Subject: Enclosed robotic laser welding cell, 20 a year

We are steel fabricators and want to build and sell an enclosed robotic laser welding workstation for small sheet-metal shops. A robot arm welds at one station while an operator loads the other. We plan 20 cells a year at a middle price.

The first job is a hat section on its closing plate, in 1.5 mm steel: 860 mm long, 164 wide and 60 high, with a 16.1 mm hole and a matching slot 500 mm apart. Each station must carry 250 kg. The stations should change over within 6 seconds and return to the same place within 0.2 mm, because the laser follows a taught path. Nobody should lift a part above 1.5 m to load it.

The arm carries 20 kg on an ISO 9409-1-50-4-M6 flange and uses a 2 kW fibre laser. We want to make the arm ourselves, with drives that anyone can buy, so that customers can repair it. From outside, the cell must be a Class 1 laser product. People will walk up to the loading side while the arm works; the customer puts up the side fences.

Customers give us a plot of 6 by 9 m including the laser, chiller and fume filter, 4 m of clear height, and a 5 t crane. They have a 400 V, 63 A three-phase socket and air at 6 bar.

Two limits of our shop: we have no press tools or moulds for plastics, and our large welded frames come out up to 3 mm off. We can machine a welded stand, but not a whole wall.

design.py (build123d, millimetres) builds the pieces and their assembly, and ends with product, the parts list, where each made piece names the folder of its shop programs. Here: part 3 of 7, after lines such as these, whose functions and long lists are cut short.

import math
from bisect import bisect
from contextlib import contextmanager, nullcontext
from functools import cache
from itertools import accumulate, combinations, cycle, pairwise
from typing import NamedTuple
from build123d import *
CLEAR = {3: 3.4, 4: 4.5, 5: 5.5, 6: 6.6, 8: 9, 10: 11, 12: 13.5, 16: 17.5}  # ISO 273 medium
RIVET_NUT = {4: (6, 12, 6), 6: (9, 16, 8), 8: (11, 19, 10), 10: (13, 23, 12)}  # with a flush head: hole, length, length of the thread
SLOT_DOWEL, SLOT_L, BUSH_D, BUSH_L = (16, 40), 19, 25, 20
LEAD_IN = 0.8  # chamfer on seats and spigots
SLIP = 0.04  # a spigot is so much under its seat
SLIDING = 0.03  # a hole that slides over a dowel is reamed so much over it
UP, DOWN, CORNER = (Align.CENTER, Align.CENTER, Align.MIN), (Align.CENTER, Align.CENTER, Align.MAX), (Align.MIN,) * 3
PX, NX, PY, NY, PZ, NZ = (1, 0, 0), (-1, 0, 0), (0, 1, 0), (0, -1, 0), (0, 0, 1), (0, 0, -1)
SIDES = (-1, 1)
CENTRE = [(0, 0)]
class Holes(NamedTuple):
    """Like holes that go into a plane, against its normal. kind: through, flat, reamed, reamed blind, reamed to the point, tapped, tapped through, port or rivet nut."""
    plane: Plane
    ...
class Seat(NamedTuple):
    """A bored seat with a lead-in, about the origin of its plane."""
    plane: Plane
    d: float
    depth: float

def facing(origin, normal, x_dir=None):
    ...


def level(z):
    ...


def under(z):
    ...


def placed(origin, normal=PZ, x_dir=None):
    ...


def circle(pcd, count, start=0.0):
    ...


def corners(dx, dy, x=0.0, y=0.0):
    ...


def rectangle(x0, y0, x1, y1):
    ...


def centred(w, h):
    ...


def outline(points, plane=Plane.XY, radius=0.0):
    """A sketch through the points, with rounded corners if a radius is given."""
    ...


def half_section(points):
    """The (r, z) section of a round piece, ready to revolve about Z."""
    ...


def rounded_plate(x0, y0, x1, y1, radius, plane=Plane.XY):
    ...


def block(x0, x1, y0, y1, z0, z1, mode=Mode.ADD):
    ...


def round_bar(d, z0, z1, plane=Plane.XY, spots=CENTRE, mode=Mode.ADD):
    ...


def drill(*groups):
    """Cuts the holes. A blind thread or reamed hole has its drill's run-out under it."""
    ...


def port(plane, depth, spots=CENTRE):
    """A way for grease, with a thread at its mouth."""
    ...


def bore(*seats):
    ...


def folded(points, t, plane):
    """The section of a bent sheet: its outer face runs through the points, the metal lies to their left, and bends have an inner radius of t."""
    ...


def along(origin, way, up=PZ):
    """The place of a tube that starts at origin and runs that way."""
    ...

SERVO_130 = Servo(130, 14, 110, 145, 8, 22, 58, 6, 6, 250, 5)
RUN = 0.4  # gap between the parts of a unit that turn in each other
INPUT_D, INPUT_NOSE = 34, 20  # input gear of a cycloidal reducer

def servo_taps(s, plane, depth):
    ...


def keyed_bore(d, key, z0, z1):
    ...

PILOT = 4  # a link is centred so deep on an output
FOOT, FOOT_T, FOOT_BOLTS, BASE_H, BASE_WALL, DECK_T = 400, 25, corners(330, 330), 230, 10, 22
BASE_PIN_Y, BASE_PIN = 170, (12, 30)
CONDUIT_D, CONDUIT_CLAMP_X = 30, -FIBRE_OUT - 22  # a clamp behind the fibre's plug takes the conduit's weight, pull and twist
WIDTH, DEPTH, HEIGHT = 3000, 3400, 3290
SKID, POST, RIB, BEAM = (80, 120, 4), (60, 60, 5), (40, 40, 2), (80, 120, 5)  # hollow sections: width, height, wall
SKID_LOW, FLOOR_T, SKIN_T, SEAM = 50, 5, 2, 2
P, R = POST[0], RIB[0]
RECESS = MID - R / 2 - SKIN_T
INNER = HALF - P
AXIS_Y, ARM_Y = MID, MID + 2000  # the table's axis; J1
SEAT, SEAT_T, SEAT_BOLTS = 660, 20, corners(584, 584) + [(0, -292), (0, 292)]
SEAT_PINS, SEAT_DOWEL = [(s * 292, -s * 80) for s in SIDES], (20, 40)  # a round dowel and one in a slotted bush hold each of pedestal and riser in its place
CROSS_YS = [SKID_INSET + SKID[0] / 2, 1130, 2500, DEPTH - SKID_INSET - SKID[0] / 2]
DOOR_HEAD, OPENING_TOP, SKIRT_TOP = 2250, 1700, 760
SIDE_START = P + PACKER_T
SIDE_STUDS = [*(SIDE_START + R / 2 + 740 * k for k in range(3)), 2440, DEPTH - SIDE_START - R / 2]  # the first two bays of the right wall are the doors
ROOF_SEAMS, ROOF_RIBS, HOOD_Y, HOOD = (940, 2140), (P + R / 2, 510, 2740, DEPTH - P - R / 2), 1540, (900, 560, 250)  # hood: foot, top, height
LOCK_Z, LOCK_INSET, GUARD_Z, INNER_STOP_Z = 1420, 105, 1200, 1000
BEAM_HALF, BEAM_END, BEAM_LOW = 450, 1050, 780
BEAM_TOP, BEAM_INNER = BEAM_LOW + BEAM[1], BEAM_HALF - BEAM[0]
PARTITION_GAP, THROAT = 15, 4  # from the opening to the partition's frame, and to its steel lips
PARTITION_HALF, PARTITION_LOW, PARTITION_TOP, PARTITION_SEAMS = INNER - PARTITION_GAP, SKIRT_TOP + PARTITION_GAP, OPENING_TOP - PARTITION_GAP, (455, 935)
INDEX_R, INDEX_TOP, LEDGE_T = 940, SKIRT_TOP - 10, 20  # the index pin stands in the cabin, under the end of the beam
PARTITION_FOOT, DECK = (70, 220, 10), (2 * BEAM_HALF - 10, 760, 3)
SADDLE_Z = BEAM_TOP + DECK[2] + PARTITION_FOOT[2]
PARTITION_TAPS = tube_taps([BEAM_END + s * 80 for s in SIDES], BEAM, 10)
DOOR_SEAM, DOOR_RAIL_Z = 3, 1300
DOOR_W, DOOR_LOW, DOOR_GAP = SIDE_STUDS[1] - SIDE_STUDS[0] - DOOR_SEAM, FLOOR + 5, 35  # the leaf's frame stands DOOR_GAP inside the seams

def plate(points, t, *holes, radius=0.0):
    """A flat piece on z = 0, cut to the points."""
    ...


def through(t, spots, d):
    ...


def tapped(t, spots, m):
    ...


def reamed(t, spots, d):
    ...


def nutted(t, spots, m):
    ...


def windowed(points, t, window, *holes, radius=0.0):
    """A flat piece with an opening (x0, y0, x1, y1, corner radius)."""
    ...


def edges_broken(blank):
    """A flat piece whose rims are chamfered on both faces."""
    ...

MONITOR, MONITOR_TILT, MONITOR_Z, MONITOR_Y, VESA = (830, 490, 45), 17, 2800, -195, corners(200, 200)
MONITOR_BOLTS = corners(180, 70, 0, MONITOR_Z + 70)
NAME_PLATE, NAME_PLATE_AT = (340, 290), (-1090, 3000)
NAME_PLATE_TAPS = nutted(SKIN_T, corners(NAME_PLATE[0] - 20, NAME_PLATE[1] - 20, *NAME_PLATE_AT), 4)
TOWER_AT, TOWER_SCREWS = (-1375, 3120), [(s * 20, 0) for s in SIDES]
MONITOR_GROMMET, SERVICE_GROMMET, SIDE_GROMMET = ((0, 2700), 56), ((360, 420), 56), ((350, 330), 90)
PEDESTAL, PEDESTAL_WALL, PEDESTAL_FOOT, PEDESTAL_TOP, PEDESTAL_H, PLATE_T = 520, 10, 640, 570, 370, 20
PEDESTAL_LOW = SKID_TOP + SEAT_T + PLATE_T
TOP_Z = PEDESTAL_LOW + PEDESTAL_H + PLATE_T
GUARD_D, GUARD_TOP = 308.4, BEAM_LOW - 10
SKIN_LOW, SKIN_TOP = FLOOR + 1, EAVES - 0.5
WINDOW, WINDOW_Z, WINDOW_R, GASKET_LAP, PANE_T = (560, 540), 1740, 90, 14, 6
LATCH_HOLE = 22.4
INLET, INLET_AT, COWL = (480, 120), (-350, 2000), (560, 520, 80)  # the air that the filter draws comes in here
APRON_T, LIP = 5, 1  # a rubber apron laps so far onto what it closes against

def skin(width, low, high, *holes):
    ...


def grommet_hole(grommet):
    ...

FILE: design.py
def side_skin_span(first, last):
    """From stud to stud; at the wall's ends a skin runs on to the packer."""
    return SIDE_START + 0.5 if first == 0 else SIDE_STUDS[first] + DOOR_SEAM / 2, DEPTH - SIDE_START - 0.5 if last == 4 else SIDE_STUDS[last] - DOOR_SEAM / 2


def side_skin(first, last, low, high, *holes):
    a, b = side_skin_span(first, last)
    return skin(b - a, low, high, *holes)


def make_front_bay_skin():
    return edges_broken(side_skin(0, 2, SKIN_LOW, DOOR_HEAD - SEAM / 2, grommet_hole(SIDE_GROMMET)))


def make_middle_bay_skin():
    return edges_broken(side_skin(2, 3, SKIN_LOW, DOOR_HEAD - SEAM / 2))


def make_rear_bay_skin():
    return edges_broken(side_skin(3, 4, SKIN_LOW, DOOR_HEAD - SEAM / 2))


def make_upper_front_skin():
    return edges_broken(side_skin(0, 2, DOOR_HEAD + SEAM / 2, SKIN_TOP))


def make_upper_rear_skin():
    return edges_broken(side_skin(2, 4, DOOR_HEAD + SEAM / 2, SKIN_TOP))


def make_jamb_strip():
    return edges_broken(skin(R / 2 - DOOR_SEAM / 2 - 0.5, SKIN_LOW, DOOR_HEAD - SEAM / 2))


def make_rear_lower_skin():
    (w, h), (x, z) = INLET, INLET_AT
    return edges_broken(windowed(rectangle(0.75 - INNER / 2, SKIN_LOW, INNER / 2 - 0.75, DOOR_HEAD - SEAM / 2), SKIN_T, (x - w / 2, z - h / 2, x + w / 2, z + h / 2, 20), grommet_hole(SERVICE_GROMMET)))


def make_inlet_cowl():
    """A light trap over an air inlet, open toward +Y, which is down. It lies on its face."""
    w, h, deep = COWL
    with BuildPart() as cowl:
        extrude(folded([(-w / 2, deep), (-w / 2, 0), (w / 2, 0), (w / 2, deep)], SKIN_T, Plane.XZ.offset(-2 * SKIN_T)), amount=h - 2 * SKIN_T, dir=PY)
        extrude(folded([(0, deep), (0, 0), (h, 0)], SKIN_T, Plane.YZ), amount=w / 2 - 2 * SKIN_T, both=True)
    return cowl.part


def make_rear_upper_skin():
    return skin(INNER - 1.5, DOOR_HEAD + SEAM / 2, SKIN_TOP)


def make_front_roof_skin():
    return edges_broken(skin(2 * INNER - 1, P + 0.5, ROOF_SEAMS[0] - SEAM / 2))


def make_middle_roof_skin():
    a = HOOD[0] / 2 - 30
    return edges_broken(windowed(rectangle(0.5 - INNER, ROOF_SEAMS[0] + SEAM / 2, INNER - 0.5, ROOF_SEAMS[1] - SEAM / 2), SKIN_T, (-a, HOOD_Y - a, a, HOOD_Y + a, 20)))


def make_rear_roof_skin():
    return edges_broken(skin(2 * INNER - 1, ROOF_SEAMS[1] + SEAM / 2, DEPTH - P - 0.5))


HOOD_FLANGE, DUCT_D, DUCT_L = 35, 160, 70
HOOD_END = [(-HOOD[0] / 2 - 4, 0), (HOOD[0] / 2 + 4, 0), (HOOD[1] / 2 + 4, HOOD[2] + 2), (-HOOD[1] / 2 - 4, HOOD[2] + 2)]


def make_hood():
    """Drawn upside down, on its top."""
    foot, top, h = HOOD
    with BuildPart() as hood:
        extrude(folded([(-foot / 2 - HOOD_FLANGE, h - SKIN_T), (-foot / 2, h - SKIN_T), (-top / 2, 0), (top / 2, 0), (foot / 2, h - SKIN_T), (foot / 2 + HOOD_FLANGE, h - SKIN_T)], SKIN_T, Plane.XZ), amount=foot / 2, both=True)
    return hood.part


def make_hood_front():
    return edges_broken(plate(HOOD_END, SKIN_T))


def make_hood_back():
    return edges_broken(plate(HOOD_END, SKIN_T, through(SKIN_T, [(0, HOOD[2] / 2)], DUCT_D - 2 * SKIN_T)))


def make_duct_collar():
    with BuildPart() as collar:
        round_bar(DUCT_D, 0, DUCT_L)
        round_bar(DUCT_D - 2 * SKIN_T, 0, DUCT_L, mode=Mode.SUBTRACT)
    return collar.part


def window_outline(inset, z):
    w, h = WINDOW[0] / 2 - inset, WINDOW[1] / 2 - inset
    return rounded_plate(-w, -h, w, h, WINDOW_R - inset, level(z))


def make_door_skin():
    w, h = WINDOW[0] / 2 - GASKET_LAP, WINDOW[1] / 2 - GASKET_LAP
    return edges_broken(windowed(rectangle(-DOOR_W / 2, DOOR_LOW, DOOR_W / 2, DOOR_HEAD - SEAM), SKIN_T, (-w, WINDOW_Z - h, w, WINDOW_Z + h, WINDOW_R - GASKET_LAP),
                                 through(SKIN_T, [(DOOR_W / 2 - LOCK_INSET, LOCK_Z)], LATCH_HOLE)))


def make_window_gasket():
    """An H profile that grips the skin outside and the pane inside. Its lips are drawn as fitted, without their squeeze."""
    with BuildPart() as gasket:
        extrude(window_outline(0, -7), amount=16, dir=PZ)
        fillet(gasket.faces().sort_by(Axis.Z)[-1].edges(), 4)
        extrude(window_outline(-1, 0), amount=SKIN_T, dir=PZ, mode=Mode.SUBTRACT)
        extrude(window_outline(GASKET_LAP, 0), amount=SKIN_T, dir=PZ)
        extrude(window_outline(GASKET_LAP + 6, (SKIN_T - PANE_T) / 2), amount=PANE_T, dir=PZ, mode=Mode.SUBTRACT)
        extrude(window_outline(2 * GASKET_LAP + 8, -7), amount=16, dir=PZ, mode=Mode.SUBTRACT)
    return gasket.part


def make_window_pane():
    with BuildPart() as pane:
        extrude(window_outline(GASKET_LAP + 6, (SKIN_T - PANE_T) / 2), amount=PANE_T, dir=PZ)
    return pane.part


HINGE_D, HINGE_L, HINGE_LEAF, HINGE_PIN, HINGE_LIFT, HINGE_ZS = 16, 100, (18, 3), 9, 36, (450, 1200, 2000)


def hinge_half(end, hand):
    """The barrel above or below z = 0, and its leaf, which lies on a wall that faces +X."""
    z, y = sorted((0, end * HINGE_L / 2)), sorted((0, end * hand * HINGE_LEAF[0]))
    round_bar(HINGE_D, *z)
    block(-HINGE_D / 2, HINGE_LEAF[1] - HINGE_D / 2, *y, z[0] + 1, z[1] - 1)


CAPTIVE_PIN_L = HINGE_L / 2 + 0.5  # the cabinet's pins go right through, and a washer on each keeps the door from being lifted off
HINGE_TAP = Holes(level(CAPTIVE_PIN_L), CENTRE, 5, 12, "tapped")


def make_hinge_pin(hand, captive=False):
    with BuildPart() as half:
        hinge_half(-1, hand)
        round_bar(HINGE_PIN, 0, CAPTIVE_PIN_L if captive else HINGE_LIFT)
        chamfer(half.edges().sort_by(Axis.Z)[-1], 0.5 if captive else 1.3)
        if captive:
            drill(HINGE_TAP)
    return half.part


def make_hinge_socket(hand, captive=False):
    with BuildPart() as half:
        hinge_half(1, hand)
        round_bar(HINGE_PIN + 0.2, 0, CAPTIVE_PIN_L if captive else HINGE_LIFT + 2, mode=Mode.SUBTRACT)
    return half.part


# ======================================================================================================================
# Bought fittings for panels. The panel's front is z = 0
# ======================================================================================================================
@cache
def make_panel_nut(thread):
    with BuildPart() as nut:
        with BuildSketch():
            RegularPolygon(thread / 2 + 3.5, 6, major_radius=False)
            Circle(thread / 2, mode=Mode.SUBTRACT)
        extrude(amount=-5)
    return nut.part


@cache
def make_fitting(thread, behind, *profile, threaded=14):
    """A round fitting with a threaded shank; profile is its front as (r, z), from the panel outward."""
    with BuildPart() as fitting:
        revolve(half_section([(0, -behind), (thread / 2 - 2, -behind), (thread / 2 - 2, -min(behind - 1, threaded)), (thread / 2, -min(behind - 1, threaded)), (thread / 2, 0), *profile, (0, profile[-1][1])]), Axis.Z)
    return fitting.part


@cache
def make_gland(thread, cable):
    with BuildPart() as gland:
        add(make_fitting(thread, 12, (thread / 2 + 4, 0), (thread / 2 + 4, 6), (thread / 2 + 2, 6), (thread / 2 + 2, 20), (cable / 2 + 2, 28)))
        round_bar(cable + 0.5, -12, 28, mode=Mode.SUBTRACT)
    return gland.part


@cache
def make_grommet(hole, bore):
    """It lies on a skin from z = 0 to SKIN_T."""
    r = hole / 2
    with BuildPart() as grommet:
        revolve(half_section([(bore / 2, -3), (r + 4, -3), (r + 4, 0), (r, 0), (r, SKIN_T), (r + 6, SKIN_T), (r + 5, SKIN_T + 4), (bore / 2, SKIN_T + 4)]), Axis.Z)
    return grommet.part


BUTTON = 22  # IEC 60947-5-1, in a 22.3 hole
BUTTON_PROFILE = ((15, 0), (15, 9), (12, 11), (11, 15))
STOP_PROFILE = ((15, 0), (15, 11), (10, 11), (10, 20), (20, 22), (20, 33), (14, 39))
PILOT_PROFILE = ((14, 0), (14, 5), (11, 12), (6, 15))
BUTTON_BEHIND = 48


@cache
def make_selector(grip):
    """With a handle, or with its key in."""
    with BuildPart() as switch:
        add(make_fitting(BUTTON, BUTTON_BEHIND, *BUTTON_PROFILE))
        block(-grip / 2, grip / 2, -12, 12, 15, 30 if grip > 4 else 45)
        fillet(switch.edges().filter_by(Axis.X).group_by(Axis.Z)[-1], 6)
    return switch.part


def make_main_switch():
    """Its handle takes a padlock in the off position."""
    with BuildPart() as switch:
        add(make_fitting(BUTTON, BUTTON_BEHIND, (32, 0), (32, 8), (24, 10), (22, 15)))
        block(-6, 6, -28, 28, 10, 40)
        fillet(switch.edges().filter_by(Axis.X).group_by(Axis.Z)[-1], 6)
        round_bar(8, -6, 6, facing((0, 16, 28), PX), mode=Mode.SUBTRACT)
    return switch.part


LATCH_BEHIND, LATCH_SHAFT, LATCH_SQUARE, CAM_T, CAM_W, CAM_PLAY = 20, 10, 8, 6, 36, 1
DOOR_CAM, CABINET_CAM = 105, 42  # reach


def make_latch_body():
    with BuildPart() as body:
        add(make_fitting(BUTTON, LATCH_BEHIND, (15, 0), (15, 3), (13, 5)))
        round_bar(LATCH_SHAFT + 0.1, -LATCH_BEHIND, 5, mode=Mode.SUBTRACT)
    return body.part


def latch_tap(grip):
    return Holes(under(0.2 - grip - CAM_T), CENTRE, 5, 12, "tapped")


@cache
def make_latch_handle(grip, keyed=False):
    """The T handle with its shaft, whose square end carries the cam grip behind the panel's front."""
    with BuildPart() as handle:
        round_bar(LATCH_SHAFT, -grip, 16)
        round_bar(16, 5.1, 16)
        round_bar(16, -grip, -LATCH_BEHIND - 0.1)
        extrude(rounded_plate(-7, -32, 7, 32, 6, level(16)), amount=12, dir=PZ)
        extrude(outline(centred(LATCH_SQUARE, LATCH_SQUARE), level(-grip)), amount=CAM_T - 0.2, dir=NZ)
        drill(latch_tap(grip))
        if keyed:  # the lock's barrel and its key slot
            round_bar(20, 8, 30)
            block(-1, 1, -4, 4, 18, 30, Mode.SUBTRACT)
    return handle.part

def make_latch_cam(reach):
    """It points along +X. That of a cabin's door is also the lever that opens it from inside."""
    a = LATCH_SQUARE / 2 + 0.15
    return windowed(rectangle(-14, -CAM_W / 2, reach, CAM_W / 2), CAM_T, (-a, -a, a, a, 0.2), radius=10)


@cache
def make_lugged_box(w, h, depth, screw, edge=6):
    """A case that stands on z = 0, with a lug for one screw at each end of X."""
    with BuildPart() as case:
        extrude(rounded_plate(-w / 2, -h / 2, w / 2, h / 2, edge), amount=depth, dir=PZ)
        chamfer(case.faces().sort_by(Axis.Z)[-1].edges(), edge / 3)
        extrude(rounded_plate(-w / 2 - 2 * LUG, -LUG, w / 2 + 2 * LUG, LUG, 4), amount=LUG_T, dir=PZ)
        drill(through(LUG_T, lug_spots(w), CLEAR[screw]))
    return case.part


LUG, LUG_T = 10, 4


def lug_spots(w, x=0.0, y=0.0):
    return [(x + s * (w / 2 + LUG), y) for s in SIDES]


LAMP, CAMERA, GUARD_LOCK, DOOR_TAG, INNER_STOP = (1140, 60, 45), (50, 50, 60), (90, 70, 32), (50, 24, 30), (68, 68, 55)
HANGER, HANGER_DROP, BALANCER, BALANCER_D = (50, 30, 12), 110, (60, 30, 12), 130
# The guard lock shoots a bolt into the tag of each door. A spring shoots it and a solenoid draws it; it is drawn free of the door
LOCK_BOLT, LOCK_COLLAR, LOCK_STROKE = (10, 60), (16, 6), 20
LOCK_BOLTS = [facing((s * 12, s * (GUARD_LOCK[1] / 2 - LOCK_BOLT[1]), GUARD_LOCK[2] / 2), (0, s, 0)) for s in SIDES]
MONITOR_TAPS = Holes(under(0), VESA, 6, 12, "tapped")
BRACKET_W, BRACKET_SHEET, BRACKET_TOP, BRACKET_DROP = 260, 4, MONITOR_Z + 135, 120
TOWER_OUT, TOWER_D, TOWER_FOOT, TOWER_TIER = 50, 70, 125, 45


def make_guard_lock():
    """The knob on its face draws both bolts, for whoever is shut in."""
    with BuildPart() as lock:
        add(make_lugged_box(*GUARD_LOCK, 4))
        round_bar(24, GUARD_LOCK[2], GUARD_LOCK[2] + 14)
        for way in LOCK_BOLTS:
            round_bar(LOCK_COLLAR[0] + 0.2, 0, LOCK_COLLAR[1] + LOCK_STROKE, way, mode=Mode.SUBTRACT)
            round_bar(LOCK_BOLT[0] + 0.1, 0, LOCK_BOLT[1], way, mode=Mode.SUBTRACT)
    return lock.part


def make_lock_bolt():
    with BuildPart() as pin:
        round_bar(LOCK_BOLT[0], 0, LOCK_BOLT[1])
        chamfer(pin.edges().sort_by(Axis.Z)[-1], 1.5)
        round_bar(LOCK_COLLAR[0], 0, LOCK_COLLAR[1])
    return pin.part


def make_door_tag():
    with BuildPart() as tag:
        add(make_lugged_box(*DOOR_TAG, 4))
        round_bar(LOCK_BOLT[0] + 3, 0, GUARD_LOCK[1], LOCK_BOLTS[1], mode=Mode.SUBTRACT)
    return tag.part


def make_inner_stop():
    """An emergency stop in its case."""
    with BuildPart() as station:
        add(make_lugged_box(*INNER_STOP, 4))
        revolve(half_section([(r, z + INNER_STOP[2]) for r, z in ((0, 0), *STOP_PROFILE, (0, STOP_PROFILE[-1][1]))]), Axis.Z)
    return station.part


def make_balancer():
    """A foot, and the drum whose rope takes the slack of the head's lines."""
    with BuildPart() as balancer:
        add(make_lugged_box(*BALANCER, 5))
        round_bar(16, 0, 50)
        round_bar(BALANCER_D, -30, 30, facing((0, 0, 40 + BALANCER_D / 2), PX))
    return balancer.part


def make_conduit_hanger():
    """A foot, a stem and a ring in which the conduit slides."""
    ring = facing((0, 0, HANGER_DROP), PY)
    with BuildPart() as hanger:
        add(make_lugged_box(*HANGER, 4))
        round_bar(16, 0, HANGER_DROP)
        round_bar(CONDUIT_D + 26, -15, 15, ring)
        round_bar(CONDUIT_D + 6, -15, 15, ring, mode=Mode.SUBTRACT)
    return hanger.part


def make_monitor():
    """Its back lies on z = 0, with VESA 200 threads."""
    w, h, t = MONITOR
    with BuildPart() as monitor:
        extrude(rounded_plate(60 - w / 2, 50 - h / 2, w / 2 - 60, h / 2 - 50, 30), amount=t - 18, dir=PZ)
        extrude(rounded_plate(-w / 2, -h / 2, w / 2, h / 2, 6, level(t - 18)), amount=18, dir=PZ)
        block(12 - w / 2, w / 2 - 12, 18 - h / 2, h / 2 - 12, t - 1.5, t, Mode.SUBTRACT)
        drill(MONITOR_TAPS)
    return monitor.part


MONITOR_AT = Location((0, MONITOR_Y, MONITOR_Z), (90 + MONITOR_TILT, 0, 0))
MONITOR_BRACKET_AT = placed((0, RECESS, BRACKET_TOP), NZ)  # it lies on its top: y runs out from the wall and z down
BRACKET_TAPS = Holes(facing((0, 0, 0), NY), [(x, BRACKET_TOP - z) for x, z in MONITOR_BOLTS], 6, BRACKET_SHEET, "rivet nut")


def make_monitor_bracket():
    """A sheet over the top, with one leg on the wall and one behind the monitor."""
    lean, rise = math.tan(math.radians(MONITOR_TILT)), BRACKET_TOP - MONITOR_Z
    out, back = RECESS - MONITOR_Y + rise * lean, Plane(MONITOR_BRACKET_AT.inverse() * MONITOR_AT)
    with BuildPart() as bracket:
        extrude(folded([(0, BRACKET_DROP), (0, 0), (out, 0), (out - 2 * rise * lean, 2 * rise)], BRACKET_SHEET, Plane.YZ), amount=BRACKET_W / 2, both=True)
        drill(BRACKET_TAPS, Holes(back, VESA, CLEAR[6], BRACKET_SHEET))
    return bracket.part


def make_name_plate():
    return plate(centred(*NAME_PLATE), SKIN_T, through(SKIN_T, [(x - NAME_PLATE_AT[0], y - NAME_PLATE_AT[1]) for x, y in NAME_PLATE_TAPS.spots], CLEAR[4]), radius=4)


def make_tower_base():
    """Wall foot, pole and base of the signal tower; y is up."""
    pole = facing((0, 0, TOWER_OUT), PY)
    with BuildPart() as base:
        extrude(rounded_plate(-27, -42, 27, 42, 6), amount=LUG_T, dir=PZ)
        round_bar(26, 0, TOWER_OUT + 13)
        round_bar(22, 0, 70, pole)
        round_bar(TOWER_D, 70, TOWER_FOOT, pole)
        round_bar(30, TOWER_FOOT, TOWER_FOOT + 3 * TOWER_TIER, pole)
        drill(through(LUG_T, TOWER_SCREWS, CLEAR[4]))
    return base.part


def make_tower_lens():
    with BuildPart() as lens:
        round_bar(TOWER_D, 0, TOWER_TIER)
        chamfer(lens.edges().filter_by(GeomType.CIRCLE), 2)
        round_bar(30, 0, TOWER_TIER, mode=Mode.SUBTRACT)
    return lens.part


# On site the buyer's two side fences close the table's sweep to the left and right. The long pair stands upright between their ends, from 250 to 2050 above the floor and 2500 before the wall
# (ISO 13855, for a resolution of 30 and a stop of the fully loaded table in 0.6 s). The short pair lies level inside, from the fixture's edge outward, where it sees whoever stays by the table.
# Once a pair is broken, the safety controller keeps the table from turning until both are clear and start is pressed at the console
CURTAIN, CURTAIN_SHORT, CURTAIN_LONG, CURTAIN_LEAN = (46, 50), 900, 1800, 16


@cache
def make_curtain(length):
    """Along X, with its back on z = 0; the T slot there takes the nuts that hold it on a post."""
    w, t = CURTAIN
    with BuildPart() as bar:
        extrude(rounded_plate(-w / 2, 0, w / 2, t, 6, Plane.YZ), amount=length, dir=PX)
        block(30, length - 30, -9, 9, t - 3, t, Mode.SUBTRACT)
        for half, z0, z1 in ((3.1, 0, 2), (6, 2, 6)):
            block(0, length, -half, half, z0, z1, Mode.SUBTRACT)
    return bar.part


def make_coupling():
    """A quick coupling's plug, NW 7.2, on its hose tail; it lies along Z."""
    with BuildPart() as plug:
        revolve(half_section([(3.6, 0), (8, 0), (8, 25), (10, 25), (10, 32), (6, 32), (6, 40), (4.8, 41), (6, 44), (5, 52), (3.6, 52)]), Axis.Z)
    return plug.part


def make_mains_plug():
    """IEC 60309, 63 A, five poles; it lies along Z."""
    with BuildPart() as plug:
        revolve(half_section([(0, 0), (20, 0), (24, 50), (44, 90), (44, 170), (52, 170), (52, 195), (35, 195), (35, 250), (32, 250), (32, 200), (0, 200)]), Axis.Z)
        round_bar(8, 200, 245, spots=circle(36.5, 5))
    return plug.part


# ======================================================================================================================
# Turntable. Its pieces are drawn about its axis
# ======================================================================================================================
MODULE, WHEEL_TEETH, PINION_TEETH, BACKLASH, GEARBOX_RATIO = 5, 66, 22, 0.3, 40  # the teeth of each gear are thinned by BACKLASH
DRIVE_ANGLE, GEAR_CENTRES = -45, MODULE * (WHEEL_TEETH + PINION_TEETH) / 2
DRIVE_AT = circle(2 * GEAR_CENTRES, 1, DRIVE_ANGLE)[0]
SLEW_BORE, SLEW_D, SLEW_H, SLEW_PITCH, SLEW_SINK = 160, 295, 35, 227.5, 10.8  # bolted crossed roller bearing
SLEW_INNER_TAPS, SLEW_OUTER_SPOTS = tapped(SLEW_H, circle(184, 12), 10), circle(270, 12)
RING_D, RING_T, RING_SPIGOT, RING_BORE = 304, 11, 250, 236
RING_SINK, RING_LOW = 2, -7  # the ring lies on a face that is milled so deep into the top plate after welding, flat within 0.03; the end of its spigot
SLEW_Z = TOP_Z + RING_T
RING_SECTION = [(RING_BORE / 2, RING_LOW), (RING_SPIGOT / 2 - LEAD_IN, RING_LOW), (RING_SPIGOT / 2, RING_LOW + LEAD_IN), (RING_SPIGOT / 2, -RING_SINK), (RING_D / 2, -RING_SINK), (RING_D / 2, RING_T + PILOT),
                (SLEW_D / 2 + LEAD_IN, RING_T + PILOT), (SLEW_D / 2, RING_T + PILOT - LEAD_IN), (SLEW_D / 2, RING_T), (RING_BORE / 2 + 4, RING_T), (RING_BORE / 2 + 4, RING_T - 2), (RING_BORE / 2, RING_T - 2)]
RING_HOLES = Holes(level(RING_T), SLEW_OUTER_SPOTS, CLEAR[10], RING_T + RING_SINK)
# Two nipples in the outer ring feed the rollers, one on each side of the front wall; the grease gun reaches them through holes in the guard
SLEW_PORTS = [port(Plane((x, y, SLEW_H / 2), PZ, (x, y, 0)), 25) for x, y in circle(SLEW_D, 2, 75)]
GUN_HOLES = [Holes(Plane(h.plane.offset((GUARD_D - SLEW_D) / 2).origin + (0, 0, RING_T), PZ, h.plane.z_dir), CENTRE, 18, SKIN_T + 0.5) for h in SLEW_PORTS]
GUARD_SCREWS = [Plane((x, y, RING_T / 2), PZ, (x, y, 0)) for x, y in circle(RING_D, 3, 105)]
RING_TAPS = [Holes(p, CENTRE, 5, 12, "tapped") for p in GUARD_SCREWS]
GUARD_HOLES = [Holes(p.offset((GUARD_D - RING_D) / 2), CENTRE, CLEAR[5], SKIN_T + 0.5) for p in GUARD_SCREWS]
SPINDLE_D, SPINDLE_BORE, SPINDLE_SPIGOT, SPINDLE_LOW, SPINDLE_H = 210, 100, 140, -90, BEAM_LOW - SLEW_Z - SLEW_H  # from the bearing's top face
SPINDLE_SECTION = [(SPINDLE_BORE / 2, SPINDLE_LOW), (SLEW_BORE / 2 - LEAD_IN, SPINDLE_LOW), ((SLEW_BORE - SLIP) / 2, SPINDLE_LOW + LEAD_IN), ((SLEW_BORE - SLIP) / 2, 0), (SPINDLE_D / 2, 0), (SPINDLE_D / 2, SPINDLE_H),
                   (SPINDLE_SPIGOT / 2, SPINDLE_H), (SPINDLE_SPIGOT / 2, SPINDLE_H + 10 - LEAD_IN), (SPINDLE_SPIGOT / 2 - LEAD_IN, SPINDLE_H + 10), (SPINDLE_BORE / 2, SPINDLE_H + 10)]
SPINDLE_GRIP = 74
SPINDLE_HOLES = [Holes(level(SPINDLE_H), SLEW_INNER_TAPS.spots, 17.5, SPINDLE_H - SPINDLE_GRIP, "flat"), Holes(level(SPINDLE_GRIP), SLEW_INNER_TAPS.spots, CLEAR[10], SPINDLE_GRIP)]
HUB_TAPS, HUB_PIN = Holes(level(SPINDLE_H), circle(180, 6, 15), 12, 26, "tapped"), circle(180, 2, 45)
HUB_PIN_HOLES = Holes(level(SPINDLE_H), HUB_PIN, 12, 16, "reamed blind")
# Two dowels carry the drive's 2500 N m from the wheel to the spindle (96 MPa in shear), and two more the 11 kN of a stop from the dog to the wheel (120 MPa); the screws only clamp
WHEEL_PCD, DRIVE_DOWEL = 130, (16, 40)
WHEEL_TAPS = Holes(under(SPINDLE_LOW), circle(WHEEL_PCD, 8), 10, 24, "tapped")
WHEEL_PINS = Holes(under(SPINDLE_LOW), circle(WHEEL_PCD, 2, 22.5), DRIVE_DOWEL[0], DRIVE_DOWEL[1] / 2, "reamed blind")
WHEEL_T, PINION_T, GEARBOX_SHAFT, GEARBOX_KEY = 40, 46, 40, (12, 23.3)  # DIN 6885: width, and depth from the axis
WHEEL_Z = SLEW_Z + SLEW_H + SPINDLE_LOW + PILOT - WHEEL_T
PINION_Z = WHEEL_Z - (PINION_T - WHEEL_T) / 2
WHEEL_SEAT = Seat(level(WHEEL_T), SLEW_BORE + 0.1, PILOT)
DOG, DOG_T, DOG_BOLT_R, DOG_PIN_PITCH = (-25, 75, 25, 235), 50, 117, 54
DOG_BOLT, DOG_PINS = [(0, DOG_BOLT_R)], [(0, DOG_BOLT_R + s * DOG_PIN_PITCH / 2) for s in SIDES]
DOG_HOLES = [through(DOG_T, DOG_BOLT, CLEAR[16]), reamed(DOG_T, DOG_PINS, DRIVE_DOWEL[0] + SLIDING)]
WHEEL_HOLES = [through(WHEEL_T - PILOT, WHEEL_TAPS.spots, CLEAR[10]), tapped(WHEEL_T, DOG_BOLT, 16)]
WHEEL_DOWEL_HOLES = [through(WHEEL_T - PILOT, [(x, -y) for x, y in WHEEL_PINS.spots], DRIVE_DOWEL[0] + SLIDING), through(WHEEL_T, DOG_PINS, DRIVE_DOWEL[0])]  # ground after hardening
# At each station a pin goes up into a bush in the beam's end, further out than the work, and takes the gears' backlash out of the table's position.
# The bush's slot points at the table's axis, so the pin sets the angle alone, and each station's radius may be 1.5 out
INDEX_D, INDEX_STROKE, INDEX_BORE, INDEX_BODY, INDEX_PISTON = SLOT_DOWEL[0], 55, 50, (64, 150), (-75, -60)
INDEX_BLOCK = (300, 2 * (BEAM_END - BEAM[0] - INDEX_R), 25)
INDEX_SEAT = reamed(INDEX_BLOCK[2], CENTRE, BUSH_D)
LEDGE, INDEX_FLANGE, INDEX_BOLTS = (45, -70, CROSS_YS[1] + SKID[0] / 2 + 10 - AXIS_Y - INDEX_R, 70), (102, 48), corners(30, 72, 75)  # from the pin's axis
LEDGE_TAPS = Holes(under(0), INDEX_BOLTS, 10, LEDGE_T, "tapped through")
GEARBOX_D, GEARBOX_H, GEARBOX_SPIGOT, GEARBOX_AXIS, GEARBOX_OUT = 125, 155, 80, 90, 150
GEARBOX_TAPS = Holes(under(0), circle(102, 4, 45), 10, 22, "tapped")
TABLE_MOTOR_FACE = facing((GEARBOX_OUT, 0, GEARBOX_AXIS), PX, NZ)
TABLE_MOTOR_TAPS = servo_taps(SERVO_130, TABLE_MOTOR_FACE, 19)
PINION_TAP, PINION_WASHER = Holes(under(PINION_Z + 1 - TOP_Z), CENTRE, 12, 30, "tapped"), (56, 6)
GUSSET, GUSSET_X, GUSSET_T = (52, 90), 150, 10
SERVICE_WINDOW, SERVICE_Z, SERVICE_LID = (300, 110), 175, (350, 160, 3)
SERVICE_TAPS = tapped(PEDESTAL_WALL, corners(326, 136, 0, SERVICE_Z), 6)
SERVICE_GLANDS = [(x, 0) for x in range(-105, 106, 70)]
SERVICE_THREADS = {12: SERVICE_GLANDS[:2], 25: SERVICE_GLANDS[2:]}  # the glands of the station switches, and those of the table's cable and hose
RATING_PLATE, RATING_Z = (220, 116), 245
RATING_TAPS = tapped(PEDESTAL_WALL, corners(204, 100, 0, RATING_Z), 4)
# Past each station the dog meets a shock absorber, which is also the steel stop. The station switches look up at the dog, out of its way
ABSORBER, ABSORBER_NOSE, ABSORBER_STROKE, PLUNGER = (45, 95), 20, 25, (16, 35, 8)  # thread and length; rod, button and its thickness
STOP_R, STOP_T, STOP_Z, SWITCH_D, SWITCH_NOSE = 207, 20, WHEEL_Z - 35, 18, 9
OVERRUN, SWITCH_GAP = 2, 6  # from the dog at its station to the plunger and to the switch, which senses 8
STOP_X = DOG[2] + OVERRUN + ABSORBER_STROKE + ABSORBER_NOSE + STOP_T
SWITCH_Z, SWITCH_LEDGE_T = WHEEL_Z - DOG_T - SWITCH_GAP - SWITCH_NOSE, 10
GEAR_PORT = port(level(PLATE_T), PLATE_T, circle(MODULE * WHEEL_TEETH, 1, DRIVE_ANGLE + 25))  # grease drops on the wheel's teeth beside the mesh
TOP_FACE, TOP_TAPS = Holes(level(PLATE_T), CENTRE, GUARD_D - 2 * SKIN_T, RING_SINK, "flat"), tapped(PLATE_T - RING_SINK, SLEW_OUTER_SPOTS, 10)
TOP_BORES = [through(PLATE_T, CENTRE, RING_SPIGOT + 0.4), through(PLATE_T, [DRIVE_AT], GEARBOX_SPIGOT + 0.4)]  # the gears' backlash of 0.6 outlasts their play
TOP_BOLTS = through(PLATE_T, [(DRIVE_AT[0] + x, DRIVE_AT[1] + y) for x, y in GEARBOX_TAPS.spots], CLEAR[10])
RISER_TOP_T = 25
ARM_Z, RISER_TAPS = PEDESTAL_LOW + PEDESTAL_H + RISER_TOP_T, tapped(RISER_TOP_T, FOOT_BOLTS, 16)
RISER_PINS = [reamed(RISER_TOP_T, [(-s * BASE_PIN_Y, 0)], size[0]) for s, size in zip(SIDES, (BASE_PIN, SLOT_DOWEL))]
FOOT_PLATE_PINS = [reamed(PLATE_T, [spot], d) for spot, d in zip(SEAT_PINS, (SEAT_DOWEL[0] + SLIDING, BUSH_D))]


def make_foot_plate():
    a = PEDESTAL / 2 - 25
    return windowed(centred(PEDESTAL_FOOT, PEDESTAL_FOOT), PLATE_T, (-a, -a, a, a, 25), through(PLATE_T, SEAT_BOLTS, CLEAR[16]), *FOOT_PLATE_PINS, radius=12)


def box_wall(width, *holes):
    return plate(rectangle(-width / 2, 0, width / 2, PEDESTAL_H), PEDESTAL_WALL, *holes)


def make_pedestal_front():
    return box_wall(PEDESTAL, RATING_TAPS)


def make_pedestal_back():
    w, h = SERVICE_WINDOW
    return windowed(rectangle(-PEDESTAL / 2, 0, PEDESTAL / 2, PEDESTAL_H), PEDESTAL_WALL, (-w / 2, SERVICE_Z - h / 2, w / 2, SERVICE_Z + h / 2, 20), SERVICE_TAPS)


def make_side_wall():
    return box_wall(PEDESTAL - 2 * PEDESTAL_WALL)


def make_riser_wall():
    return box_wall(PEDESTAL)


def make_gusset():
    w, h = GUSSET
    return plate([(6, 0), (w, 0), (w, 10), (10, h), (0, h), (0, 6)], GUSSET_T)


def pedestal_top_blank():
    """As it is welded on."""
    return plate(centred(PEDESTAL_TOP, PEDESTAL_TOP), PLATE_T, *TOP_BORES, TOP_BOLTS, radius=15)


def make_pedestal_top():
    with BuildPart() as top:
        add(pedestal_top_blank())
        drill(TOP_FACE, TOP_TAPS, GEAR_PORT)
    return top.part


def make_riser_top():
    return plate(centred(PEDESTAL_TOP, PEDESTAL_TOP), RISER_TOP_T, RISER_TAPS, *RISER_PINS, through(RISER_TOP_T, CENTRE, 120), radius=15)


def make_service_lid():
    w, h, t = SERVICE_LID
    return plate(centred(w, h), t, through(t, [(x, y - SERVICE_Z) for x, y in SERVICE_TAPS.spots], CLEAR[6]), *[through(t, spots, m + 0.4) for m, spots in SERVICE_THREADS.items()], radius=8)


def make_rating_plate():
    return plate(centred(*RATING_PLATE), SKIN_T, through(SKIN_T, [(x, y - RATING_Z) for x, y in RATING_TAPS.spots], CLEAR[4]), radius=4)


def make_stop_bracket():
    """It is welded to a wall and to the top plate; x is the distance from the table's axis."""
    return plate(rectangle(STOP_R - 35, -35, PEDESTAL / 2 - PEDESTAL_WALL, TOP_Z - PLATE_T - STOP_Z), STOP_T, through(STOP_T, [(STOP_R, 0)], ABSORBER[0] + 0.5))


def make_switch_ledge():
    return plate(rectangle(DOG[0], STOP_R - 22, DOG[2], PEDESTAL / 2 - PEDESTAL_WALL), SWITCH_LEDGE_T, through(SWITCH_LEDGE_T, [(0, STOP_R)], SWITCH_D + 0.5))


def make_station_switch():
    """Two nuts set its gap; the front one is drawn as one with the barrel."""
    return make_fitting(SWITCH_D, 40, (12, 0), (12, 4), (9, 4), (9, SWITCH_NOSE), threaded=40)


def make_index_ledge():
    return plate(rectangle(*LEDGE), LEDGE_T, LEDGE_TAPS)


def make_index_body():
    """Its top lies on z = 0. The wide holes of its flange let it be set to the bush, with the pin in."""
    (w, h), (low, top) = INDEX_BODY, INDEX_PISTON
    with BuildPart() as body:
        extrude(rounded_plate(-w / 2, -w / 2, w / 2, w / 2, 8), amount=h, dir=NZ)
        extrude(rounded_plate(-w / 2, -INDEX_FLANGE[1], *INDEX_FLANGE, 8, level(-LEDGE_T)), amount=LEDGE_T, dir=NZ)
        round_bar(INDEX_D + 0.02, top, 0, mode=Mode.SUBTRACT)
        round_bar(INDEX_BORE + 0.1, low - INDEX_STROKE, top, mode=Mode.SUBTRACT)
        drill(Holes(level(-LEDGE_T), INDEX_BOLTS, CLEAR[10] + 1, LEDGE_T))
    return body.part


def make_index_pin():
    """Drawn in the bush. Its tapered nose finds the slot from 2 mm off."""
    r, tip, (low, top) = (INDEX_D - SLIDING) / 2, INDEX_STROKE, INDEX_PISTON
    with BuildPart() as pin:
        revolve(half_section([(0, low), (INDEX_BORE / 2, low), (INDEX_BORE / 2, top), (r, top), (r, tip - 8), (r - 2, tip), (0, tip)]), Axis.Z)
    return pin.part


def make_index_block():
    return plate(centred(*INDEX_BLOCK[:2]), INDEX_BLOCK[2], INDEX_SEAT)


def make_absorber_body():
    """Its front nut bears on z = 0, and is drawn as one with the threaded barrel."""
    (d, length), (rod, button, t) = ABSORBER, PLUNGER
    with BuildPart() as body:
        round_bar(d, ABSORBER_NOSE - length, ABSORBER_NOSE)
        with BuildSketch():
            RegularPolygon(d / 2 + 3.5, 6, major_radius=False)
        extrude(amount=10)
        round_bar(button + 1, ABSORBER_NOSE - t, ABSORBER_NOSE, mode=Mode.SUBTRACT)
        round_bar(rod + 0.1, 0, ABSORBER_NOSE, mode=Mode.SUBTRACT)
        round_bar(button + 0.1, -ABSORBER_STROKE - t, 0, mode=Mode.SUBTRACT)
    return body.part


def make_absorber_plunger():
    """Piston, rod and button, right out."""
    (rod, button, t), tip = PLUNGER, ABSORBER_NOSE + ABSORBER_STROKE
    with BuildPart() as plunger:
        round_bar(rod, 0, tip)
        for top in (0, tip):
            round_bar(button, top - t, top)
    return plunger.part


def make_stop_dog():
    return plate(rectangle(*DOG), DOG_T, *DOG_HOLES)


def make_bearing_seat():
    with BuildPart() as ring:
        revolve(half_section(RING_SECTION), Axis.Z)
        drill(RING_HOLES, *RING_TAPS)
    return ring.part


def make_bearing_guard():
    with BuildPart() as guard:
        round_bar(GUARD_D, 0, GUARD_TOP - TOP_Z)
        round_bar(GUARD_D - 2 * SKIN_T, 0, GUARD_TOP - TOP_Z, mode=Mode.SUBTRACT)
        drill(*GUARD_HOLES, *GUN_HOLES)
    return guard.part


def make_guard_seal():
    """A rubber band in the guard's rim, whose lip wipes under the beam; z = 0 is that rim."""
    with BuildPart() as band:
        round_bar(GUARD_D - 2 * SKIN_T, -15, BEAM_LOW + LIP - GUARD_TOP)
        round_bar(GUARD_D - 2 * SKIN_T - 8, -15, BEAM_LOW + LIP - GUARD_TOP, mode=Mode.SUBTRACT)
    return band.part


def make_slew_outer_ring():
    p, v, c = SLEW_PITCH / 2 + 0.25, 10, SLEW_H / 2
    with BuildPart() as ring:
        revolve(half_section([(p, 0), (SLEW_D / 2 - 1.5, 0), (SLEW_D / 2, 1.5), (SLEW_D / 2, SLEW_H), (p, SLEW_H), (p, c + v), (p + v, c), (p, c - v)]), Axis.Z)
        drill(through(SLEW_H, SLEW_OUTER_SPOTS, CLEAR[10]), Holes(level(SLEW_H), SLEW_OUTER_SPOTS, 17.5, SLEW_SINK), *SLEW_PORTS)
    return ring.part


def make_slew_inner_ring():
    """The row of rollers is drawn as one ridge on it."""
    p, v, c = SLEW_PITCH / 2, 10, SLEW_H / 2
    with BuildPart() as ring:
        revolve(half_section([(SLEW_BORE / 2, 0), (p - 0.25, 0), (p - 0.25, c - v), (p, c - v), (p + v, c), (p, c + v), (p - 0.25, c + v), (p - 0.25, SLEW_H), (SLEW_BORE / 2 + 1.5, SLEW_H), (SLEW_BORE / 2, SLEW_H - 1.5)]), Axis.Z)
        drill(SLEW_INNER_TAPS)
    return ring.part


def make_spindle():
    with BuildPart() as spindle:
        revolve(half_section(SPINDLE_SECTION), Axis.Z)
        drill(*SPINDLE_HOLES, HUB_TAPS, HUB_PIN_HOLES, WHEEL_TAPS, WHEEL_PINS)
    return spindle.part


def involute_teeth(count):
    """A 20 degree spur gear with a tooth on +X. Its roots are rounded as a hob's corner leaves them."""
    pitch, pressure, deep, step = MODULE * count / 2, math.radians(20), 1.25 * MODULE, 2 * math.pi / count
    base, root, tip = pitch * math.cos(pressure), pitch - deep, pitch + MODULE
    involute = lambda r: math.tan(a := math.acos(base / r)) - a
    nose, foot = MODULE / 4, []
    flat = (math.pi * MODULE / 2 + BACKLASH) / 2 - deep * math.tan(pressure) - nose * math.tan(math.pi / 4 - pressure / 2)  # half of the hob's tip
    for lean in ((math.pi / 2 - pressure) * k / 8 for k in range(9)):
        rolled = (deep - nose) * math.tan(lean)
        x, y = rolled + nose * math.sin(lean), root + nose * (1 - math.cos(lean))
        foot.append((math.hypot(x, y), step / 2 - math.atan(x / y) + (rolled - flat) / pitch))
    flank = [(r, (math.pi * MODULE / 2 - BACKLASH) / (2 * pitch) + involute(pitch) - involute(r)) for r in (foot[-1][0] + (tip - foot[-1][0]) * k / 5 for k in range(1, 6))]
    at = lambda r, a: (r * math.cos(a), r * math.sin(a))
    with BuildSketch() as teeth:
        with BuildLine():
            for a in (k * step for k in range(count)):
                for side in SIDES:
                    for curve in (foot, foot[-1:] + flank):
                        Spline(*[at(r, a + side * half) for r, half in curve])
                ThreePointArc(at(tip, a - flank[-1][1]), at(tip, a), at(tip, a + flank[-1][1]))
                ThreePointArc(at(root, a + foot[0][1]), at(root, a + step / 2), at(root, a + step - foot[0][1]))
        make_face()
    return teeth.sketch


def make_wheel():
    with BuildPart() as wheel:
        extrude(involute_teeth(WHEEL_TEETH), amount=WHEEL_T, dir=PZ)
        bore(WHEEL_SEAT)
        drill(through(WHEEL_T, CENTRE, SPINDLE_BORE), *WHEEL_HOLES, *WHEEL_DOWEL_HOLES)
    return wheel.part


def make_pinion():
    with BuildPart() as pinion:
        extrude(involute_teeth(PINION_TEETH), amount=PINION_T, dir=PZ)
        bore(Seat(level(PINION_T), GEARBOX_SHAFT, PINION_T))
        block(0, GEARBOX_KEY[1], -GEARBOX_KEY[0] / 2, GEARBOX_KEY[0] / 2, 0, PINION_T, Mode.SUBTRACT)
    return pinion.part


def make_pinion_washer():
    with BuildPart() as washer:
        round_bar(PINION_WASHER[0], 0, PINION_WASHER[1])
        drill(through(PINION_WASHER[1], CENTRE, CLEAR[12]))
    return washer.part


def make_gearbox_case():
    """It stands on the top plate, with its output down and its input toward +X."""
    a, side = SERVO_130.flange / 2, facing((0, 0, GEARBOX_AXIS), PX)
    with BuildPart() as case:
        round_bar(GEARBOX_D, 0, GEARBOX_H)
        fillet(case.edges().sort_by(Axis.Z)[-1], 10)
        round_bar(GEARBOX_SPIGOT, -6, 0)
        round_bar(112, 0, GEARBOX_OUT - 24, side)
        extrude(rounded_plate(-a, -a, a, a, 6, TABLE_MOTOR_FACE), amount=-24, dir=PX)
        bore(Seat(TABLE_MOTOR_FACE, SERVO_130.spigot, SERVO_130.pilot + 1))
        round_bar(INPUT_D + 0.1, 0, GEARBOX_OUT, side, mode=Mode.SUBTRACT)
        round_bar(50 + 2 * RUN, 50 - RUN, 70 + RUN, side, mode=Mode.SUBTRACT)
        round_bar(GEARBOX_SHAFT + 10.1, -6, GEARBOX_AXIS + 30, mode=Mode.SUBTRACT)
        round_bar(70 + 2 * RUN, 20 - RUN, 45 + RUN, mode=Mode.SUBTRACT)
        drill(GEARBOX_TAPS, TABLE_MOTOR_TAPS)
    return case.part


def make_gearbox_output():
    low = PINION_Z - TOP_Z
    with BuildPart() as shaft:
        round_bar(GEARBOX_SHAFT - SLIP, low + 1, 0)
        chamfer(shaft.edges().sort_by(Axis.Z)[0], LEAD_IN)
        round_bar(GEARBOX_SHAFT + 10, low + PINION_T, GEARBOX_AXIS + 29)
        round_bar(70, 20, 45)
        block(0, GEARBOX_KEY[1] - 0.3, 0.02 - GEARBOX_KEY[0] / 2, GEARBOX_KEY[0] / 2 - 0.02, low + 4, low + PINION_T - 3)
        drill(PINION_TAP)
    return shaft.part


def make_gearbox_input():
    """Drawn on the servo's shaft, from its flange."""
    with BuildPart() as sleeve:
        round_bar(INPUT_D, SERVO_130.pilot + 1, GEARBOX_OUT - GEARBOX_SHAFT / 2 - 6)
        round_bar(50, GEARBOX_OUT - 70, GEARBOX_OUT - 50)
        keyed_bore(SERVO_130.shaft, SERVO_130.key, 0, SERVO_130.reach + 1)
    return sleeve.part


# Beam and partition
HUB_PLATE, BEAM_CROSSES, FIXTURE_PAD, PAD_YS = (2 * BEAM_INNER, 300, 15), (190, 500), (60, 150, 25), (500, 950)
DECK_HOLE, BEAM_RAIL_X = 250, BEAM_HALF - BEAM[0] / 2
DECK_LID, DECK_GROMMET, DECK_TAPS = (-150, -145, 150, -R / 2 - 0.5), ((40, -75), 56), nutted(DECK[2], corners(270, 260), 4)
SADDLE_SEAL = (2 * BEAM_RAIL_X - PARTITION_FOOT[0] - 1, R, 14)  # foam, squeezed to the height of the partition's feet
HUB_HOLES = [through(HUB_PLATE[2], HUB_TAPS.spots, CLEAR[12]), Holes(level(HUB_PLATE[2]), HUB_PIN, 12 + SLIDING, HUB_PLATE[2], "reamed")]
FIXTURE_PAD_HOLES = [tapped(FIXTURE_PAD[2], [(0, -35)], 12), Holes(level(FIXTURE_PAD[2]), [(0, 35)], 20, FIXTURE_PAD[2], "reamed")]
JUNCTION_BOX, JUNCTION_AT = (270, 280, 130), (215, 1140)
JUNCTION_TAPS = nutted(SKIN_T, lug_spots(JUNCTION_BOX[0], *JUNCTION_AT), 4)
JUNCTION_SOCKETS = [placed((JUNCTION_BOX[0] / 2, y, JUNCTION_BOX[2] / 2), PX) for y in (35, 95)]  # spare, under their caps
TAG_BOX, TAG_AT = (200, 100, 60), (-1180, 1075)  # cover of the station's code tag
TAG_TAPS = nutted(SKIN_T, lug_spots(TAG_BOX[0], *TAG_AT), 4)


def make_hub_plate():
    return plate(centred(*HUB_PLATE[:2]), HUB_PLATE[2], through(HUB_PLATE[2], CENTRE, SPINDLE_SPIGOT + 0.8), *HUB_HOLES)


def make_deck():
    bolts = [(s * BEAM_RAIL_X, x - BEAM_END) for s in SIDES for x, _ in PARTITION_TAPS.spots]
    return plate(centred(*DECK[:2]), DECK[2], through(DECK[2], CENTRE, DECK_HOLE), through(DECK[2], bolts, RIVET_NUT[10][0] + 4), DECK_TAPS, radius=10)


def make_deck_lid():
    return plate(rectangle(*DECK_LID), SKIN_T, through(SKIN_T, [(x, y) for x, y in DECK_TAPS.spots if y < 0], CLEAR[4]), grommet_hole(DECK_GROMMET), radius=5)


def make_saddle_seal():
    with BuildPart() as strip:
        Box(*SADDLE_SEAL, align=DOWN)
    return strip.part


def make_fixture_pad():
    return plate(centred(*FIXTURE_PAD[:2]), FIXTURE_PAD[2], *FIXTURE_PAD_HOLES, radius=5)


def make_partition_foot():
    w, length, t = PARTITION_FOOT
    return plate(centred(w, length), t, through(t, [(0, x - BEAM_END) for x, _ in PARTITION_TAPS.spots], CLEAR[10]), radius=6)


def make_partition_middle_skin():
    return edges_broken(skin(2 * PARTITION_SEAMS[0] - SEAM, SADDLE_Z + 0.5, PARTITION_TOP, JUNCTION_TAPS))


def make_partition_inner_skin():
    return skin(PARTITION_SEAMS[1] - PARTITION_SEAMS[0] - SEAM, PARTITION_LOW, PARTITION_TOP)


def partition_outer_skin(side, *holes):
    return plate(rectangle(side * (PARTITION_SEAMS[1] + SEAM / 2), PARTITION_LOW, side * PARTITION_HALF, PARTITION_TOP), SKIN_T, *holes)


def make_partition_left_skin():
    return partition_outer_skin(-1, TAG_TAPS)


def make_partition_right_skin():
    return partition_outer_skin(1)


def make_junction_socket():
    with BuildPart() as socket:
        round_bar(38, 0, 5)
        round_bar(30, 5, 26)
        chamfer(socket.edges().sort_by(Axis.Z)[-1], 3)
    return socket.part


# Nothing rigid can lap over the opening's edges, for the partition's two wings sweep the whole circle. So a steel lip on each face, set on spacers and welded, narrows the gap
# to a throat. A ray passes both throats only within 5 degrees of their plane, where no work lies; the flaps between the lips are out of the weld's sight, and stop only scattered light
LIP_BAR = (20, 5)
LIP_HALF, LIP_LOW, LIP_TOP = INNER - THROAT, SKIRT_TOP + THROAT, OPENING_TOP - THROAT
LIPS = {"top": 2 * LIP_HALF, "side": LIP_TOP - LIP_LOW - 2 * LIP_BAR[0], "bottom": LIP_HALF - BEAM_HALF - 2}
LAP_PLATE, LAP_PLATE_Y = (490, SADDLE_Z + R / 2), R / 2 + SKIN_T + LIP_BAR[1] + 1  # how far out and up it reaches, and its distance from the partition's middle


def make_lip(which):
    """Along X from 0."""
    w, t = LIP_BAR
    return plate(rectangle(0, -w / 2, LIPS[which], w / 2), t)


def make_lap_plate():
    """It is welded round a beam rail's side, and laps over the joint between rail and partition; x is the distance from the table's axis and y the height."""
    (out, top), edge = LAP_PLATE, DECK[0] / 2 + 0.5
    with BuildPart() as lap:
        add(plate(rectangle(edge, BEAM_LOW + LIP, out, top), SKIN_T))
        extrude(rounded_plate(BEAM_INNER, BEAM_LOW, BEAM_HALF, BEAM_TOP, 1.5 * BEAM[2]), amount=SKIN_T, dir=PZ, mode=Mode.SUBTRACT)
    return lap.part


# The light seals have two thin flaps, 5 higher than the gap: they lie over where they meet the frame, and flip when the table turns back
SEALS = {"top": 2 * INNER, "side": PARTITION_TOP - PARTITION_LOW, "bottom": INNER - BEAM_HALF - 2}
SEAL_FOOT, SEAL_H, FLAP_T, FLAP_ROOT = (30, 3), 20, 1, 3


@cache
def make_seal(which):
    """Along X, with its foot on z = 0. The flaps are drawn laid over, 0.3 into what they press on."""
    (w, t), tip = SEAL_FOOT, PARTITION_GAP + 0.3
    lean = math.sqrt((SEAL_H - t) ** 2 - (tip - t) ** 2)
    wide = FLAP_T * (SEAL_H - t) / (tip - t)
    half = [(w / 2, 0), (w / 2, t), (FLAP_ROOT + wide, t), (FLAP_ROOT + wide + lean, tip), (FLAP_ROOT + lean, tip), (FLAP_ROOT, t)]
    with BuildPart() as seal:
        extrude(outline(half + [(-y, z) for y, z in half[::-1]], Plane.YZ), amount=SEALS[which], dir=PX)
    return seal.part


# ======================================================================================================================
# Fixture: its origin is on the plate's top under the middle of the work, and the operator stands at -y
# ======================================================================================================================
FIXTURE, FIXTURE_Y, FIXTURE_CORNER = (-570, -400, 570, 370), -760, 50
FIXTURE_T, CLAMP_GRIP = 20, 35  # plate and pads are shimmed level, and their dowel holes reamed together after welding
FIXTURE_Z = BEAM_TOP + FIXTURE_PAD[2] + FIXTURE_T
WORK_L, WORK_HAT, WORK_HALF, WORK_Z, WORK_T = 860, (100, 60), 82, 335, 1.5  # a hat section on its closing plate
CLAMP_XS, CLAMP_Y, CLAMP_OPEN = (-375, -125, 125, 375), 68, 100
# A clamp unit: its origin lies under the point that it presses, and its x runs away from the work
CLAMP_PLACES = [along((x, s * CLAMP_Y, 0), (0, s, 0)) for s in SIDES for x in CLAMP_XS]

STAND_FOOT, STAND_FOOT_T, BLADE_T, STAND_BOLTS = (-50, -55, 110, 55), 15, 20, [(-20, 35), (80, -35)]
STAND_PINS, STAND_DOWEL = [(-20, -35), (50, 35)], (8, 24)
STAND_PIN_HOLES = reamed(STAND_FOOT_T, STAND_PINS, STAND_DOWEL[0] + SLIDING)
CLAMP_X, CLAMP_BODY, CLAMP_PIVOT, CLAMP_LEVER = 60, (72, 58, 125), (98, 352), (22, 372, 392)  # the lever's end, underside and top
CLAMP_PORTS = (107, 237, 278)  # heights of the two air ports, and of the switches' socket
REST = (-14, 10)  # the face under the work; it is milled to height after welding
BLADE_OUTLINE = [(-40, STAND_FOOT_T), (95, STAND_FOOT_T), (95, 35), (CLAMP_X, 70), (CLAMP_X, 320), (25, 320), (REST[1], WORK_Z), (REST[0], WORK_Z), (REST[0], 270), (-40, 140)]
BLADE_TAPS = Holes(Plane((CLAMP_X, 0, BLADE_T / 2), PY, PX), [(255, 0), (300, 0)], 8, 20, "tapped")
FINGER_LOW = 352
FINGER_OUTLINE = [(-12, FINGER_LOW), (56, FINGER_LOW), (56, CLAMP_LEVER[1]), (CLAMP_LEVER[0], CLAMP_LEVER[1]), (CLAMP_LEVER[0], CLAMP_LEVER[2]), (12, CLAMP_LEVER[2]), (12, CLAMP_LEVER[1]), (-12, CLAMP_LEVER[1])]
FINGER_TAP = Holes(Plane((0, CLAMP_LEVER[1], BLADE_T / 2), PX, PY), [(40, 0)], 8, CLAMP_LEVER[1] - FINGER_LOW, "tapped through")
# A screw with a rubber pad presses the work; it is set so that the shut clamp squeezes the pad by a tenth, and locked by a nut
PRESSURE_TAP, PRESSURE_PAD, PRESSURE_SQUEEZE, PRESSURE_L = FINGER_TAP._replace(spots=CENTRE), (18, 8), 0.8, 48
UPRIGHT = placed((0, BLADE_T / 2, 0), NY)  # stands a flat profile up in a clamp unit
# Each locator is centred in the plate by a spigot. Its pin passes both sheets of the work: the left one through holes, the right one through slots
LOCATOR_XS, LOCATOR_D, LOCATOR_PIN, LOCATOR_SPIGOT = (-250, 250), 36, (16, WORK_HAT[1] + 14), (25, FIXTURE_T - 2)
LOCATOR_SECTION = [(0, -LOCATOR_SPIGOT[1]), (LOCATOR_SPIGOT[0] / 2 - LEAD_IN, -LOCATOR_SPIGOT[1]), (LOCATOR_SPIGOT[0] / 2 - 0.01, LEAD_IN - LOCATOR_SPIGOT[1]), (LOCATOR_SPIGOT[0] / 2 - 0.01, 0), (LOCATOR_D / 2, 0),
                   (LOCATOR_D / 2, WORK_Z - 20), (14, WORK_Z - 12), (14, WORK_Z), (LOCATOR_PIN[0] / 2, WORK_Z), (LOCATOR_PIN[0] / 2, WORK_Z + LOCATOR_PIN[1] - 10), (4, WORK_Z + LOCATOR_PIN[1]), (0, WORK_Z + LOCATOR_PIN[1])]
LOCATOR_TAP = Holes(under(-LOCATOR_SPIGOT[1]), CENTRE, 12, 26, "tapped")
# Cases on the plate: size, and place of the middle
BUTTON_BOX, VALVE_ISLAND, REGULATOR, BUS_BOX = ((150, 80, 125), (-130, -330)), ((190, 70, 80), (100, -350)), ((44, 44, 70), (275, -350)), ((90, 90, 165), (500, 60))
# The loader works no clamp: a station's dump valve lets its air out while anyone stands in the light curtains, and the clamps close only from the console.
# The button box has an emergency stop, and a button that reports the station loaded
DUMP_VALVE, BOX_BUTTON_XS = ((70, 50, 90), (400, -350)), (-35, 35)
SENSOR_BOX = (70, 90, 130)
SENSOR_ATS = [(-490, -130), (-490, 170), (-350, -320)]
FIXTURE_CASES = [BUTTON_BOX, VALVE_ISLAND, REGULATOR, DUMP_VALVE, BUS_BOX, *[(SENSOR_BOX, at) for at in SENSOR_ATS]]
FIXTURE_BOLTS = [(s * BEAM_RAIL_X, -y - FIXTURE_Y + FIXTURE_PAD_HOLES[0].spots[0][1]) for s in SIDES for y in PAD_YS]
FIXTURE_PINS = [(s * BEAM_RAIL_X, -y - FIXTURE_Y + FIXTURE_PAD_HOLES[1].spots[0][1]) for s, y in zip(SIDES, PAD_YS)]
STAND_TAPS, STAND_SEATS = (Holes(Plane.XY, [tuple((at * Pos(x, y)).position)[:2] for at in CLAMP_PLACES for x, y in spots], d, FIXTURE_T, kind)
                           for spots, d, kind in ((STAND_BOLTS, 10, "tapped through"), (STAND_PINS, STAND_DOWEL[0], "reamed")))
CASE_TAPS = Holes(Plane.XY, [spot for size, at in FIXTURE_CASES for spot in lug_spots(size[0], *at)], 5, 12, "tapped")
FIXTURE_HOLES = [STAND_TAPS, CASE_TAPS, Holes(Plane.XY, FIXTURE_BOLTS, CLEAR[12], FIXTURE_T), STAND_SEATS,
                 Holes(Plane.XY, [(x, 0) for x in LOCATOR_XS], LOCATOR_SPIGOT[0], FIXTURE_T, "reamed"), Holes(Plane.XY, FIXTURE_PINS, 20 + SLIDING, FIXTURE_T, "reamed")]


def lifted(holes, z):
    return holes._replace(plane=holes.plane.offset(z))


def make_fixture_plate():
    """Drawn from its underside."""
    x0, y0, x1, y1 = FIXTURE
    c = FIXTURE_CORNER
    return edges_broken(plate([(x0 + c, y0), (x1 - c, y0), (x1, y0 + c), (x1, y1), (x0, y1), (x0, y0 + c)], FIXTURE_T, *[lifted(h, FIXTURE_T) for h in FIXTURE_HOLES], radius=10))


def make_stand_foot():
    return plate(rectangle(*STAND_FOOT), STAND_FOOT_T, through(STAND_FOOT_T, STAND_BOLTS, CLEAR[10]), STAND_PIN_HOLES, radius=8)


def make_blade():
    return windowed(BLADE_OUTLINE, BLADE_T, (-12, 60, 32, 170, 20), BLADE_TAPS)


def make_finger():
    return plate(FINGER_OUTLINE, BLADE_T, FINGER_TAP, PRESSURE_TAP)
